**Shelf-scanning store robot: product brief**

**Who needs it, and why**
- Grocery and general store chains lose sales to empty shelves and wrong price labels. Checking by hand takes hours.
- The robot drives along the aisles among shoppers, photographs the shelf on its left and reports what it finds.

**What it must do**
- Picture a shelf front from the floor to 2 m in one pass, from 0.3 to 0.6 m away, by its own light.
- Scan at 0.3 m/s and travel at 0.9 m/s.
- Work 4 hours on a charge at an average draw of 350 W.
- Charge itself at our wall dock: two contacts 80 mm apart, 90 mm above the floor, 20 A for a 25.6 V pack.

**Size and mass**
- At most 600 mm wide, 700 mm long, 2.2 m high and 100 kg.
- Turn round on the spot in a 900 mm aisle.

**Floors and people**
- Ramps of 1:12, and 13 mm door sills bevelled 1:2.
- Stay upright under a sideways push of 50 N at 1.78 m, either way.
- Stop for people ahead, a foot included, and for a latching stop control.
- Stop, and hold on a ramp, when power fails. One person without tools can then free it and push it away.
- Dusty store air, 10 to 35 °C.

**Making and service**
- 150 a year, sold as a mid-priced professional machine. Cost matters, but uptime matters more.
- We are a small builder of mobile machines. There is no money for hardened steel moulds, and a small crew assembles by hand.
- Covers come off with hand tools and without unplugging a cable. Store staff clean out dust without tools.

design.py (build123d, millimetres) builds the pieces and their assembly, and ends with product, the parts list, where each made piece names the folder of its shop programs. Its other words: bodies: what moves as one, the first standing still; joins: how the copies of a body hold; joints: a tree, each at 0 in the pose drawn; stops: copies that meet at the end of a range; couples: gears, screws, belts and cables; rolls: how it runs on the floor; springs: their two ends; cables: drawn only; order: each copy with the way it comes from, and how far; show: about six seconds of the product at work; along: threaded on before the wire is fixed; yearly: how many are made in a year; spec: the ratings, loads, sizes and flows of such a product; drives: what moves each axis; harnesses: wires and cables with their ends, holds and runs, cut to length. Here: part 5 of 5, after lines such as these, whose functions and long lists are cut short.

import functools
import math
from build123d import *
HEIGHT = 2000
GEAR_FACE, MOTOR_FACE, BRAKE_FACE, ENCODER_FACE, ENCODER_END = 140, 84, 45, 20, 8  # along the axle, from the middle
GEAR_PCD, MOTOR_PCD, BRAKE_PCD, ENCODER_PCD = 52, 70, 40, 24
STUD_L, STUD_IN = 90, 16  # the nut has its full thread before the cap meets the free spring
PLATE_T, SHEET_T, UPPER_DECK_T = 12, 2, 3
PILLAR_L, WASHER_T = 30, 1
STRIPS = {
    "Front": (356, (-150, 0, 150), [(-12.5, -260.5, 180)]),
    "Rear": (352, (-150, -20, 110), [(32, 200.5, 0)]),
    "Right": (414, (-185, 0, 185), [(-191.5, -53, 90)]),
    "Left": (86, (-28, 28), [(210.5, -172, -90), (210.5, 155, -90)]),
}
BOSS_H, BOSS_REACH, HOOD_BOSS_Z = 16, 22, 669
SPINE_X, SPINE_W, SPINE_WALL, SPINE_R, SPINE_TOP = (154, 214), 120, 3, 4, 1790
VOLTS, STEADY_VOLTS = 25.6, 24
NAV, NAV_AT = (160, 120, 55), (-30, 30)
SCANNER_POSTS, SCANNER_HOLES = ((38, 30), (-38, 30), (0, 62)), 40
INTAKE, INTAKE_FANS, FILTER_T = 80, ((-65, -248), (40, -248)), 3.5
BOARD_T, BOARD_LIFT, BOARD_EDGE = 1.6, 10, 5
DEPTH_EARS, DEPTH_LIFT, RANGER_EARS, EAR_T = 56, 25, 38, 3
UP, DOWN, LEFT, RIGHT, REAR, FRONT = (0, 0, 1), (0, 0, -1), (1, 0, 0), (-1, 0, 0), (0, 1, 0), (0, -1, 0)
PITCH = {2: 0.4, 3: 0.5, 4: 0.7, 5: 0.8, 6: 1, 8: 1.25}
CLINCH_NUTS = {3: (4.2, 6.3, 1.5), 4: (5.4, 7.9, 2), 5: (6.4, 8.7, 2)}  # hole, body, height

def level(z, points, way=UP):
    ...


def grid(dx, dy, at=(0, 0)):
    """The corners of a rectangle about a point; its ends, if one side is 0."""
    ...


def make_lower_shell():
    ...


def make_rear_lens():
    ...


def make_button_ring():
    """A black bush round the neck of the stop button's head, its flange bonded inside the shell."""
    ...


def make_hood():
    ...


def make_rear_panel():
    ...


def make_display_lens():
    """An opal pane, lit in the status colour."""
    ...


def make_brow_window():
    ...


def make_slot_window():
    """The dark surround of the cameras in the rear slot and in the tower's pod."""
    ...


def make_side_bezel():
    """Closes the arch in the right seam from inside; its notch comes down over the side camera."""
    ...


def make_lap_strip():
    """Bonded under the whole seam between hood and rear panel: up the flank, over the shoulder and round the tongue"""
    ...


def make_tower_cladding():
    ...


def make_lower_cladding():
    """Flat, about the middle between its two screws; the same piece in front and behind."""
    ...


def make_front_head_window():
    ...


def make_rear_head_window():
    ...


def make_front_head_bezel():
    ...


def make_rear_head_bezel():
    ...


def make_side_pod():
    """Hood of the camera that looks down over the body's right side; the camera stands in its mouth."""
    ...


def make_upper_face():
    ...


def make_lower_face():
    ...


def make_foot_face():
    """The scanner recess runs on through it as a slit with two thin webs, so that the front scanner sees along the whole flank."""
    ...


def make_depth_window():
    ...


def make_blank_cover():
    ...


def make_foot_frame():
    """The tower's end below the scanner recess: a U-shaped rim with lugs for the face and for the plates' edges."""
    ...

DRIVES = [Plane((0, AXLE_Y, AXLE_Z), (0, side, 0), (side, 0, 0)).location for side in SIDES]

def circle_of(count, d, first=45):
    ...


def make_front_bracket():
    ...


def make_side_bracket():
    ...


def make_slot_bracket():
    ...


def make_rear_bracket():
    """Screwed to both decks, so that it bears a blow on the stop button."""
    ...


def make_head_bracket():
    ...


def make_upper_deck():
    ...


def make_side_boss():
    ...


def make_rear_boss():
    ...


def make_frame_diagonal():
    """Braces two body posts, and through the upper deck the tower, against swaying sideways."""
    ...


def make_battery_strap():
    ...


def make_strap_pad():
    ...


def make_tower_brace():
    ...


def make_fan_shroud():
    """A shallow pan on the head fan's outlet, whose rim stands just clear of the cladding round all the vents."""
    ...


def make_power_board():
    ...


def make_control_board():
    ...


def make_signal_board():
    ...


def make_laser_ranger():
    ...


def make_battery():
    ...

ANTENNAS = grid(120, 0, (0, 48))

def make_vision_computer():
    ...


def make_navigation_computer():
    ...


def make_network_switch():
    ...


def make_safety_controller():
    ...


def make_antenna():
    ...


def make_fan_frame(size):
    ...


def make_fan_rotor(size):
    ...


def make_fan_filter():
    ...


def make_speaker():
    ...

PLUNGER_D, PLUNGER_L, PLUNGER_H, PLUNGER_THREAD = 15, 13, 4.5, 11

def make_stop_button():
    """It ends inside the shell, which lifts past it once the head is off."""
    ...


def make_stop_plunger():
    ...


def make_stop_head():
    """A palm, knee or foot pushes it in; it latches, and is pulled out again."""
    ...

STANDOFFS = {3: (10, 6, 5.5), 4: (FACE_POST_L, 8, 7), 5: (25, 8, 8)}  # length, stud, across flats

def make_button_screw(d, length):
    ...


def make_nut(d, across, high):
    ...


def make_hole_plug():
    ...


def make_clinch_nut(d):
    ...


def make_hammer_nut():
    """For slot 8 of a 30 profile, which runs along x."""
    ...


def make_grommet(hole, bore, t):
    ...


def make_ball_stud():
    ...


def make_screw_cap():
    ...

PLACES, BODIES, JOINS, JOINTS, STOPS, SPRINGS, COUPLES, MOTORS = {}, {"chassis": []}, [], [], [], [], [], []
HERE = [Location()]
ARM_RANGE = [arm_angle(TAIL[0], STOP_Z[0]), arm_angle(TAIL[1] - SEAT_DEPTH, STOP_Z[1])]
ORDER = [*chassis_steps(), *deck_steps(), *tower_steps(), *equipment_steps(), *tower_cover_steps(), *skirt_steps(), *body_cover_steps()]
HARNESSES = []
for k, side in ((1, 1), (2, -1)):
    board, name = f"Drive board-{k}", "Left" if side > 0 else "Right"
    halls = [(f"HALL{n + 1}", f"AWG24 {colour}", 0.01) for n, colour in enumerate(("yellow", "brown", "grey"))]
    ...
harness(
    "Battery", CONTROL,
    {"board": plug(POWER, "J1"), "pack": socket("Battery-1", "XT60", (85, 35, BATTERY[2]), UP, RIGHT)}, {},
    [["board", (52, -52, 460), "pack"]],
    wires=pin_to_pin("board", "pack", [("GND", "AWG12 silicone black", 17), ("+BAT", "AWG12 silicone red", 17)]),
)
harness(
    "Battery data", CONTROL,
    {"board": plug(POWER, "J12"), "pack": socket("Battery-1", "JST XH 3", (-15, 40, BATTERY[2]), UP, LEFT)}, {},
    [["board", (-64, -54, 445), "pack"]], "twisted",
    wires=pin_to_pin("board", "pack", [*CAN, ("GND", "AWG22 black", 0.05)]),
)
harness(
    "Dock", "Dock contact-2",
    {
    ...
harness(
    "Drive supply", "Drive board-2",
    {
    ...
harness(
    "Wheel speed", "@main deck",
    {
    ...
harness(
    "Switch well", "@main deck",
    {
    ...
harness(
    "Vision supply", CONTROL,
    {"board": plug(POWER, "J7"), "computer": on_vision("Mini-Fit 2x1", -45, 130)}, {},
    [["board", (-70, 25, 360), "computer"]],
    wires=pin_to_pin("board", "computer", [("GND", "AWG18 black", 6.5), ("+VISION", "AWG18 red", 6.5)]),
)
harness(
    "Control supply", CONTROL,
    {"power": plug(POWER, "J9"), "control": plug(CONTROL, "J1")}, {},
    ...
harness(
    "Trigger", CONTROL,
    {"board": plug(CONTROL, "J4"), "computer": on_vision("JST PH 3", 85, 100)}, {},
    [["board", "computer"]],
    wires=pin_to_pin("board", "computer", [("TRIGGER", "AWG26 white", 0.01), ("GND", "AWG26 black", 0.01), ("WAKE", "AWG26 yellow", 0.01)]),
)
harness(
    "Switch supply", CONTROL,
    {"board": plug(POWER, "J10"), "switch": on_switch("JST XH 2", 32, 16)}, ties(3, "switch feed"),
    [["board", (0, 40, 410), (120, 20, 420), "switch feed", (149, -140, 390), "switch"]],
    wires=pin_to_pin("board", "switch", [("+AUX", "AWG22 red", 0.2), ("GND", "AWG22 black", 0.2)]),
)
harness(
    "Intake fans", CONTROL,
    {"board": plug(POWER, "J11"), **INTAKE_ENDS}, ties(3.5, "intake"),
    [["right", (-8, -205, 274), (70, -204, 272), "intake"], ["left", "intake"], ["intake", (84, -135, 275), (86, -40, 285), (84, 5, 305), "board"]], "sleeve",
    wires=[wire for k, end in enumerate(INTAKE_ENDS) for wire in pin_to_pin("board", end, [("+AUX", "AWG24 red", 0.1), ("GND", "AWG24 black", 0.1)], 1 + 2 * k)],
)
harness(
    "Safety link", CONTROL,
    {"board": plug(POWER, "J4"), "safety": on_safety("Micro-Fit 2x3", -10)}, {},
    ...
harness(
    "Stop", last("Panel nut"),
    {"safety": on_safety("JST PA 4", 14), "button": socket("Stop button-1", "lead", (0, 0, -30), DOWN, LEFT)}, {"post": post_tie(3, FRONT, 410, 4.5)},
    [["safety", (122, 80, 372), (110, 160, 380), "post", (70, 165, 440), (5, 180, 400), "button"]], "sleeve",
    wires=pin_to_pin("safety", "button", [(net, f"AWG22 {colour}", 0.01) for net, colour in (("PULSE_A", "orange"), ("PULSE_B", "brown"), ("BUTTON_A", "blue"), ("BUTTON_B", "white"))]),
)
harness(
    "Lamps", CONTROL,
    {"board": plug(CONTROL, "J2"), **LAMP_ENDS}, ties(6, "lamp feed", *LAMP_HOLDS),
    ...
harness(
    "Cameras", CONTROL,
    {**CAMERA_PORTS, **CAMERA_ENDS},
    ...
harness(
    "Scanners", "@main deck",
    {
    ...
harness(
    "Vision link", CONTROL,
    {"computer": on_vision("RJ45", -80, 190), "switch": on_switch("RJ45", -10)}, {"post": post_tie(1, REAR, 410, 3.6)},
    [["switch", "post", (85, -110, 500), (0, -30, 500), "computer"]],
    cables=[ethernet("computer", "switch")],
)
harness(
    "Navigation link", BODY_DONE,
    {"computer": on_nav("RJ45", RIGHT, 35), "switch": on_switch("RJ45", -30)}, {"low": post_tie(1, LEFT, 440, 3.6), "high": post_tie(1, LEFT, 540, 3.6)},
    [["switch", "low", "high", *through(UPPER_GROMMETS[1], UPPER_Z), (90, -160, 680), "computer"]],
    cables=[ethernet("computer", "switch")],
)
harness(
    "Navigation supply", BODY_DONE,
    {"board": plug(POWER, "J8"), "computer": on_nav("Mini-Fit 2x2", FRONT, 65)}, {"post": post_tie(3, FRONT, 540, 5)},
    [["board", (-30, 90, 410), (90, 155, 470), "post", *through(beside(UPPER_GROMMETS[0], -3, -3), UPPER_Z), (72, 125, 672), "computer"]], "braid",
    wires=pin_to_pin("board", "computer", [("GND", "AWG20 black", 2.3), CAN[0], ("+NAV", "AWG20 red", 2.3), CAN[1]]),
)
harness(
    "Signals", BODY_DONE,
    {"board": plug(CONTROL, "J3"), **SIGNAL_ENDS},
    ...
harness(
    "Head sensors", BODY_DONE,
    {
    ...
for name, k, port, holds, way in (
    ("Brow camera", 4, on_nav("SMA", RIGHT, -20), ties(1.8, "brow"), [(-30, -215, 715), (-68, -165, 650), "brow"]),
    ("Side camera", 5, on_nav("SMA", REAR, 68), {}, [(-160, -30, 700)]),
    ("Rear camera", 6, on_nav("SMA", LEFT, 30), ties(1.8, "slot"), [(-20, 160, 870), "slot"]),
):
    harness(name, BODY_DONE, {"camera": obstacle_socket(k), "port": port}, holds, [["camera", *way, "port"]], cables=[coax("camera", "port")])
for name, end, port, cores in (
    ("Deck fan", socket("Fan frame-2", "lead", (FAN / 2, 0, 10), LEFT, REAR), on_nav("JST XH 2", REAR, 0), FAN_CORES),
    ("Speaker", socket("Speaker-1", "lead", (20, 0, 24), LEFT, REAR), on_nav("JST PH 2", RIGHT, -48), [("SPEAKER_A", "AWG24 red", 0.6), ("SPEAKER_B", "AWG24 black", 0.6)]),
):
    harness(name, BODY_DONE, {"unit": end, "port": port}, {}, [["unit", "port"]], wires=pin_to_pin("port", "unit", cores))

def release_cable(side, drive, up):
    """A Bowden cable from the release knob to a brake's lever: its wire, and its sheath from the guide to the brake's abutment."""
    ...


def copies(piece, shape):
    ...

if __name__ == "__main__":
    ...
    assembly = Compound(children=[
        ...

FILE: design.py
        *copies("Fan shroud", make_fan_shroud()),  # Fan shroud
        *copies("Intake fan frame", make_fan_frame(INTAKE)),  # Intake fan frame
        *copies("Intake fan rotor", make_fan_rotor(INTAKE)),  # Intake fan rotor
        *copies("Fan filter", make_fan_filter()),  # Fan filter
        *copies("Button screw M4x35", make_button_screw(4, 35)),  # Button screw M4x35
        *copies("Button screw M4x30", make_button_screw(4, 30)),  # Button screw M4x30
        *copies("Head bracket", make_head_bracket()),  # Head bracket
        *copies("Laser ranger", make_laser_ranger()),  # Laser ranger
        *copies("Battery strap", make_battery_strap()),  # Battery strap
        *copies("Strap pad", make_strap_pad()),  # Strap pad
        *copies("Battery", make_battery()),  # Battery
        *copies("Hammer nut", make_hammer_nut()),  # Hammer nut
        *copies("Frame diagonal", make_frame_diagonal()),  # Frame diagonal
        *copies("Vision computer", make_vision_computer()),  # Vision computer
        *copies("Network switch", make_network_switch()),  # Network switch
        *copies("Safety controller", make_safety_controller()),  # Safety controller
        *copies("Power board", make_power_board()),  # Power board
        *copies("Control board", make_control_board()),  # Control board
        *copies("Rear bracket", make_rear_bracket()),  # Rear bracket

        *copies("Stop button", make_stop_button()),  # Stop button
        *copies("Stop plunger", make_stop_plunger()),  # Stop plunger
        *copies("Stop head", make_stop_head()),  # Stop head
        *copies("Bright button screw M8x30", make_button_screw(8, 30)),  # Bright button screw M8x30
        *copies("Panel nut", make_nut(19, 22, 3)),  # Panel nut
        *copies("Signal board", make_signal_board()),  # Signal board
        *copies("Upper deck", make_upper_deck()),  # Upper deck
        *copies("Clinch nut M5", make_clinch_nut(5)),  # Clinch nut M5
        *copies("Button screw M8x20", make_button_screw(8, 20)),  # Button screw M8x20
        *copies("Tower brace", make_tower_brace()),  # Tower brace
        *copies("Grommet 30x3", make_grommet(30, 24, 3)),  # Grommet 30x3
        *copies("Grommet 16x3", make_grommet(16, 8, 3)),  # Grommet 16x3
        *copies("Navigation computer", make_navigation_computer()),  # Navigation computer
        *copies("Antenna", make_antenna()),  # Antenna
        *copies("Speaker", make_speaker()),  # Speaker
        *copies("Front bracket", make_front_bracket()),  # Front bracket
        *copies("Side bracket", make_side_bracket()),  # Side bracket
        *copies("Slot bracket", make_slot_bracket()),  # Slot bracket
        *copies("Tower cladding", make_tower_cladding()),  # Tower cladding
        *copies("Front head bezel", make_front_head_bezel()),  # Front head bezel
        *copies("Front head window", make_front_head_window()),  # Front head window
        *copies("Rear head window", make_rear_head_window()),  # Rear head window
        *copies("Hole plug", make_hole_plug()),  # Hole plug
        *copies("Rear head bezel", make_rear_head_bezel()),  # Rear head bezel
        *copies("Side pod", make_side_pod()),  # Side pod
        *copies("Slot window", make_slot_window()),  # Slot window
        *copies("Foot frame", make_foot_frame()),  # Foot frame
        *copies("Lower cladding", make_lower_cladding()),  # Lower cladding
        *copies("Foot face", make_foot_face()),  # Foot face
        *copies("Lower face", make_lower_face()),  # Lower face
        *copies("Upper face", make_upper_face()),  # Upper face
        *copies("Black button screw M4x8", make_button_screw(4, 8)),  # Black button screw M4x8
        *copies("Depth window", make_depth_window()),  # Depth window
        *copies("Blank cover", make_blank_cover()),  # Blank cover
        *copies("Black button screw M3x6", make_button_screw(3, 6)),  # Black button screw M3x6
        *copies("Screw cap", make_screw_cap()),  # Screw cap
        *copies("Lower shell", make_lower_shell()),  # Lower shell
        *copies("Rear lens", make_rear_lens()),  # Rear lens
        *copies("Button ring", make_button_ring()),  # Button ring
        *copies("Side boss", make_side_boss()),  # Side boss
        *copies("Rear boss", make_rear_boss()),  # Rear boss
        *copies("Hood", make_hood()),  # Hood
        *copies("Display lens", make_display_lens()),  # Display lens
        *copies("Brow window", make_brow_window()),  # Brow window
        *copies("Side bezel", make_side_bezel()),  # Side bezel
        *copies("Lap strip", make_lap_strip()),  # Lap strip
        *copies("Rear panel", make_rear_panel()),  # Rear panel
        *copies("Ball stud", make_ball_stud()),  # Ball stud
        *copies("Nut M5", make_nut(5, 8, 4.7)),  # Nut M5
    ])


def made(material, finish, *names, **more):
    return {name: {"folder": name.lower().replace(" ", "_").replace("-", "_"), "material": material, "finish": finish, **more} for name in names}


def bought(name, material, finish, grams, **more):
    return {"bought": name, "material": material, "finish": finish, "grams": grams, **more}


def threads(places, d, depth, male=False, pitch=None):
    return [{"male": male, "d": d, "pitch": pitch or PITCH[d], "from": tuple(at.position), "to": tuple((at * Pos(0, 0, -depth)).position)} for at in places]


def standoff(d, grams, length=None):
    usual, stud, across = STANDOFFS[d]
    length = length or usual
    name = f"brass spacer pillar M{d}, {length} long, stud {stud}, hexagon {across}"
    return bought(name, "brass", "nickel", grams, threads=threads(HERE, d, stud, True) + threads([Pos(0, 0, length)], d, stud + 1))


def screw(name):
    entry = {"bought": ("ISO4762 " if "Cap" in name else "ISO7380 ") + name.split()[-1]}
    finish = {"Black": "blackened steel", "Bright": "stainless steel"}.get(name.split()[0])
    return {**entry, "finish": finish} if finish else entry


WHITE, BLACK, GLOW, TINT = "#dedbd3 paint", "#1c1c1c paint", "#2cf5d5 plastic", "#0c0c0e plastic"
GEARBOX = "planetary gearbox 60 frame, two stages, 20:1, 16 N m, keyed shaft 14 x 35"
MOTOR = "flat brushless motor 60 frame, 24 V 100 W, 3000 rpm, with 3.3 V Hall sensors"
BRAKE = "spring-applied brake 0.3 N m, 24 V 7 W, bore 6, with hand release lever"
RELEASE = "turn-to-lock pull control for two Bowden cables, 19 mm panel hole, 15 mm stroke, with break contact"
ENCODER = "incremental encoder, 1000 lines, bore 6, two read heads with a lead each: 3.3 V and 24 V push-pull"
SMALL = "swivel castor, top plate 60 x 60, 75 x 25 rubber, trail 24, 60 kg"
LARGE = "swivel castor, top plate 77 x 67, 75 x 25 rubber, 60 kg"
SAFETY_UNIT = "safety controller 24 V 3 W with speed monitor: two encoder inputs, twelve inputs, two safe and four field-select outputs, monitored start"
AXIAL_FAN = "ball-bearing cooling fan 60 mm, 12 V 2 W"
INTAKE_FAN = "ball-bearing cooling fan 80 mm, 24 V 2.4 W, 60 m3/h"
STOP_BUTTON = "emergency stop switch for a screw-on head, 19 mm panel hole, push-pull, two positively opened break contacts, 5 A"

product = {
    "name": "Shelf-scanning store robot",
    "yearly": 150,
    "pieces": {
        **made("PC-ABS", WHITE, "Lower shell", "Hood", "Rear panel"),
        **made("PC-ABS", WHITE, "Tower cladding", inside="#1c1c1c plastic"),
        **made("ABS", WHITE, "Lower cladding"),
        **made("ABS", "white plastic", "Side boss", "Rear boss", "Lap strip"),
        **made("ABS", "#1c1c1c plastic", "Front skirt", "Rear skirt", "Seam tab", "Blank cover"),
        **made("aluminium 5052-H32", BLACK, *(f"{end} scanner strip" for end in STRIPS)),
        **made("PC", GLOW, "Display lens", "Rear lens"),
        **made("acrylic", GLOW, "Front light band", "Rear light band"),
        **made("acrylic", "white plastic", "LED carrier", "Shell rim"),
        **made("acrylic", TINT, "Front head window", "Rear head window", "Brow window", "Slot window", "Depth window"),
        **made("PA12", WHITE, "Front head bezel", "Rear head bezel", "Side pod", "Side bezel"),
        **made("PA12", "#2a2a2a plastic", "Foot frame", "Button ring", "Fan shroud"),
        **made("PA12", "#1c1c1c plastic", "Hatch", "Switch well", "Left skirt lug", "Right skirt lug", "Skirt rail", "Filter holder"),
        **made("foam", "black rubber", "Lens gasket"),
        **made("aluminium 5052-H32", BLACK, "Upper face", "Lower face", "Foot face"),
        **made("aluminium 5052-H32", "black anodised aluminium", "Optics tray", "Lower deck"),
        **made("aluminium 5052-H32", BLACK, "Front bracket", "Side bracket", "Slot bracket", "Head bracket", "Pod bracket"),
        **made("aluminium 5052-H32", "aluminium", "Upper deck", "Scanner plate", "Bearing cap", "Rear bracket"),
        **made("aluminium 6061-T6", "black anodised aluminium", "Base plate", "Main deck", "Tower foot", "Castor beam", "Rear beam"),
        **made("aluminium 6061-T6", "aluminium", "Left drive arm", "Right drive arm", "Wheel hub", "Castor spacer", "Camera wedge", "Outer spacer"),
        **made("aluminium 7075-T6", "aluminium", "Clevis"),
        **made("aluminium 6063-T6", "aluminium", "Chassis post", "Front post", "Body post", "Spine", "Tower brace", "Frame diagonal"),
        **made("aluminium 6063-T6", "black anodised aluminium", "Lamp sink", "Head lamp sink"),
        **made("steel C45", "blackened steel", "Axle"),
        **made("free-cutting steel 11SMnPb30", "blackened steel", "Inner spacer", "Wheel spacer", "Spring post", "Spring cap"),
        **made("mild steel S235", "zinc steel", "Battery tray", "Battery strap", "Base weight", "Deck weight"),
        **made("spring steel", "spring steel", "Drive spring"),
        **made("TPU", "#3a3a3a rubber", "Tyre"),
        **made("acetal (POM)", "black plastic", "Dock block"),
        **made("copper", "#4a4038 nickel", "Dock contact"),
        **made("FR4", "green", "Power board", "Control board", "Drive board"),
        **made("FR4", "white", "Signal board"),
        **made("FR4", "black", "Lamp board", "Head lamp board"),
        "Gearbox case": bought(
            GEARBOX, "steel", "blackened steel", 620,
            threads=threads(level(GEAR_FACE, circle_of(4, GEAR_PCD)), 5, 10) + threads(level(MOTOR_FACE, circle_of(4, MOTOR_PCD), DOWN), 4, 10),
        ),
        "Gearbox output": bought(GEARBOX, "steel", "steel", 290),
        "Gearbox input": bought(GEARBOX, "steel", "steel", 40),
        "Motor stator": bought(MOTOR, "steel", "black paint", 380, threads=threads(level(BRAKE_FACE, circle_of(3, BRAKE_PCD, 30), DOWN), 3, 7)),
        "Motor rotor": bought(MOTOR, "steel", "steel", 150),
        "Brake case": bought(BRAKE, "steel", "zinc steel", 220, threads=threads(level(ENCODER_FACE, grid(ENCODER_PCD, 0), DOWN), 3, 6)),
        "Brake disc": bought(BRAKE, "steel", "dark grey", 12),
        "Brake lever": bought(BRAKE, "steel", "zinc steel", 4),
        "Release guide": bought(RELEASE, "brass", "nickel", 60, threads=threads(HERE, 19, 16, True, 1)),
        "Release knob": bought(RELEASE, "steel and PA6", "red plastic", 20),
        "Encoder case": bought(ENCODER, "PC", "black plastic", 15),
        "Encoder disc": bought(ENCODER, "aluminium", "aluminium", 3),
        "Bearing inner ring": {"bought": "BEARING 6805"},
        "Bearing outer ring": {"bought": "BEARING 6805"},
        "Wheel key": bought("parallel key DIN 6885 A 6 x 6 x 14", "steel", "steel", 3.6),
        "Wheel washer": bought("large washer ISO 7093 M8 x 24", "steel", "zinc steel", 6.2),
        "Front castor plate": bought(SMALL, "zinc steel", "zinc steel", 110),
        "Front castor fork": bought(SMALL, "zinc steel", "zinc steel", 165),
        "Front castor wheel": bought(SMALL, "rubber", "#303030 rubber", 90),
        "Rear castor plate": bought(LARGE, "zinc steel", "zinc steel", 150),
        "Rear castor fork": bought(LARGE, "zinc steel", "zinc steel", 200),
        "Rear castor wheel": bought(LARGE, "rubber", "#303030 rubber", 90),
        "Pivot bush": bought("flanged plain bush 10 x 12 x 10, flange 18, plastic", "filled pa6 with solid lubricant", "dark grey plastic", 0.71),
        "Pivot screw": bought("shoulder screw 10 x 50, M8, ISO 7379, 12.9", "alloy steel 12.9", "blackened steel", 45.1, threads=threads([Pos(0, 0, -2.8)], 8, 10.2, True)),
        "Clevis dowel": {"bought": "ISO2338 6x20"},
        "Buffer": bought("rubber buffer washer 10 x 18 x 5, 70 Shore A", "rubber", "black rubber", 1.1),
        "Foot dowel": {"bought": "ISO2338 8x20"},
        "Battery": bought("lithium iron phosphate battery pack 25.6 V 60 Ah with protection board (BMS), thermistor and fuel gauge on CAN", "steel", "#27406b paint", 17000),
        "Vision computer": bought("industrial computer 24 V 130 W (input 18 to 36 V) with fan, GPU, solid-state store, wake input and 21 camera links on SMA", "aluminium", "dark grey paint", 4800),
        "Navigation computer": bought(
            "fanless computer 24 V 40 W (input 18 to 36 V) with CAN, radio and 8 coaxial sensor links", "aluminium", "dark grey paint", 1400,
            threads=threads(level(NAV[2], ANTENNAS), 6, 8, pitch=0.7),
        ),
        "Network switch": bought("Ethernet switch, 5 ports, 24 V 4 W", "steel", "#27406b paint", 260),
        "Safety controller": bought(SAFETY_UNIT, "PC", "yellow plastic", 180),
        "Antenna": bought("rod antenna 2.4 and 5 GHz", "TPE", "black plastic", 14, threads=threads(HERE, 6, 6, True, 0.7)),
        "Shelf camera": bought("shelf camera 13 megapixel with M12 lens, power over coax, 1.5 W", "aluminium", "black plastic", 45),
        "Depth camera": bought("time-of-flight depth camera, power over coax, 2 W", "aluminium", "black plastic", 55),
        "Obstacle camera": bought("sealed time-of-flight camera 54 x 38 degrees with split cover glass, power over coax, 1 W", "aluminium", "black plastic", 16),
        "Toe sensor": bought("sealed time-of-flight guard sensor 110 x 70 degrees, 1 m, 24 V 2 W, with two protective-field outputs", "aluminium", "black plastic", 24),
        "Laser ranger": bought("laser range sensor 12 m, power over coax, 0.6 W", "ABS", "black plastic", 11),
        "Laser scanner": bought(
            "laser scanner 270 degrees, 10 m, 24 V 4 W, with Ethernet, two protective-field outputs and six field sets on four select inputs", "PC", "black plastic", 130,
            threads=threads(level(0, grid(SCANNER_HOLES, 0), DOWN), 3, 7),
        ),
        "Reflector": bought("LED reflector 31 x 38 with adhesive foot", "PC", "#55565a plastic", 3),
        "LED strip": bought("self-adhesive LED strip, green and blue, 24 V 12 W", "silicone", "white plastic", 50),
        "Fan frame": bought(AXIAL_FAN, "pbt, glass-filled", "black plastic", 35),
        "Fan rotor": bought(AXIAL_FAN, "pbt, glass-filled", "dark grey plastic", 20),
        "Intake fan frame": bought(INTAKE_FAN, "pbt, glass-filled", "black plastic", 43.5),
        "Intake fan rotor": bought(INTAKE_FAN, "pbt, glass-filled", "dark grey plastic", 30),
        "Fan filter": bought("slide-in dust filter 80 x 80, washable mesh on a finger guard, with pull tab", "ABS", "black plastic", 11),
        "Speaker": bought("voice loudspeaker 2 inch, 8 ohm 3 W", "steel", "blackened steel", 110),
        "Stop button": bought(STOP_BUTTON, "stainless steel 304", "stainless steel", 25, threads=threads(HERE, 19, 16, True, 1)),
        "Stop plunger": bought(STOP_BUTTON, "stainless steel 304", "stainless steel", 13, threads=threads([Pos(0, 0, PLUNGER_H)], 8, PLUNGER_THREAD)),
        "Stop head": bought("screw-on mushroom head 40 mm, red", "PA6", "red plastic", 14),
        "Start button": bought("panel push button 19 mm, spring return, one make contact, with leads, 2 A", "stainless steel 304", "stainless steel", 25, threads=threads(HERE, 19, 16, True, 1)),
        "Panel nut": bought("panel nut M19 x 1", "brass", "nickel", 4.2, threads=threads([Pos(0, 0, 3)], 19, 3, pitch=1)),
        "Main switch": {"bought": "SWITCH rocker", "finish": "black plastic"},
        "Standoff M3": standoff(3, 2.1),
        "Camera pillar": standoff(3, 5.4, DEPTH_LIFT),
        "Standoff M4": standoff(4, 21.5),
        "Standoff M5": standoff(5, 11.5),
        "Deck pillar": standoff(5, 14, PILLAR_L),
        "Pillar washer": {"bought": "ISO7089 M5"},
        "Ball stud": bought("ball stud M5, ball 8.6", "steel", "zinc steel", 32, threads=threads([Pos(0, 0, BOSS_H + 7)], 5, 14, True)),
        "Nut M5": {"bought": "ISO4032 M5"},
        "Nut M6": {"bought": "ISO4032 M6"},
        "Spring stud": bought("threaded stud DIN 976 M6 x 90, 8.8", "steel", "zinc steel", 16, threads=threads([Pos(0, 0, STUD_L)], 6, STUD_L, True)),
        "Lock nut": {"bought": "ISO10511 M4"},
        "Hole plug": bought("hole plug 16 mm, flat head 20, panel 0.8 to 3.2", "pa66", "black plastic", 0.95),
        "Wheel screw": bought("button screw ISO 7380 M8 x 16 with locking patch DIN 267-28", "steel", "zinc steel", 9, threads=threads(HERE, 8, 16, True)),
        **{f"Clinch nut M{d}": {"bought": f"CLINCH M{d}"} for d in CLINCH_NUTS},
        "Board post": {"bought": f"STANDOFF M3x{SHEET_T + BOARD_LIFT}"},
        "Rivet nut": bought("blind rivet nut M5, flat head, sheet 0.5-3, steel", "zinc steel", "zinc steel", 2, threads=threads([Pos(0, 0, -6.5)], 5, 5.5)),
        "Hammer nut": bought("hammer nut for profile 30, slot 8, M6, steel", "mild steel", "zinc steel", 3.2, threads=threads([Pos(0, 0, 1.6)], 6, 5.8)),
        "Strap pad": bought("self-adhesive EPDM foam pad 30 x 30 x 6", "EPDM foam", "black rubber", 0.8),
        "Insert": {"bought": "INSERT M4x8"},
        "Insert M3": {"bought": "INSERT M3x6"},
        "Tie mount": bought("self-adhesive cable tie mount 13 x 13", "PA6", "black plastic", 0.4),
        "Screw cap": bought("self-adhesive screw cover 28", "ABS", "#dedbd3 plastic", 1.4),
        **{
            f"Grommet {hole}x{t}": bought(f"rubber grommet for a {hole} mm hole, {hole} x {bore}, {t} mm panel", "rubber", "black rubber", hole / 8, flexible=True)
            for hole, bore, t in ((30, 24, 2), (30, 24, 3), (16, 12, 2), (16, 8, 3))
        },
        **{name: screw(name) for name in PLACES if " screw M" in name},
    },
    "bodies": BODIES,
    "joins": JOINS,
    "joints": JOINTS,
    "stops": STOPS,
    "springs": SPRINGS,
    "couples": COUPLES,
    "drives": MOTORS,
    "rolls": {
        "along": FRONT,
        "wheels": [
            [joint, f"{piece}-{k}"]
            for k, side in ((1, "left"), (2, "right"))
            for joint, piece in ((f"{side} wheel", "Tyre"), (f"front {side} roller", "Front castor wheel"), (f"rear {side} roller", "Rear castor wheel"))
        ],
    },
    "cables": release_cable("left", DRIVES[0], -3.5) + release_cable("right", DRIVES[1], 3.5),
    "harnesses": HARNESSES,
    "order": ORDER,
    "show": [
        {"move": {"roll": 150, "front left swivel": 180, "front right swivel": -180}, "seconds": 1},
        {"light": True, "seconds": 0.5},
        {"move": {"roll": 1350, "head fan": 3600, "deck fan": 3600, "left intake": 3600, "right intake": 3600}, "seconds": 3.5, "steady": True},
        {"move": {"roll": 1500, "left arm": ARM_RANGE[1], "right arm": ARM_RANGE[1]}, "seconds": 0.5, "steady": True},
        {"move": {"roll": 1600, "left arm": 0, "right arm": 0}, "seconds": 0.7},
    ],
    "spec": {
        "grams": 94000, "size": [545, 594, HEIGHT], "volts": VOLTS, "watts": 350, "run_hours": 4,
        "loads": [{"on": "Spine-1", "newtons": 50, "way": way, "at": [x, 0, SPINE_TOP - 10]} for x, way in zip(SPINE_X, (LEFT, RIGHT))],
    },
}
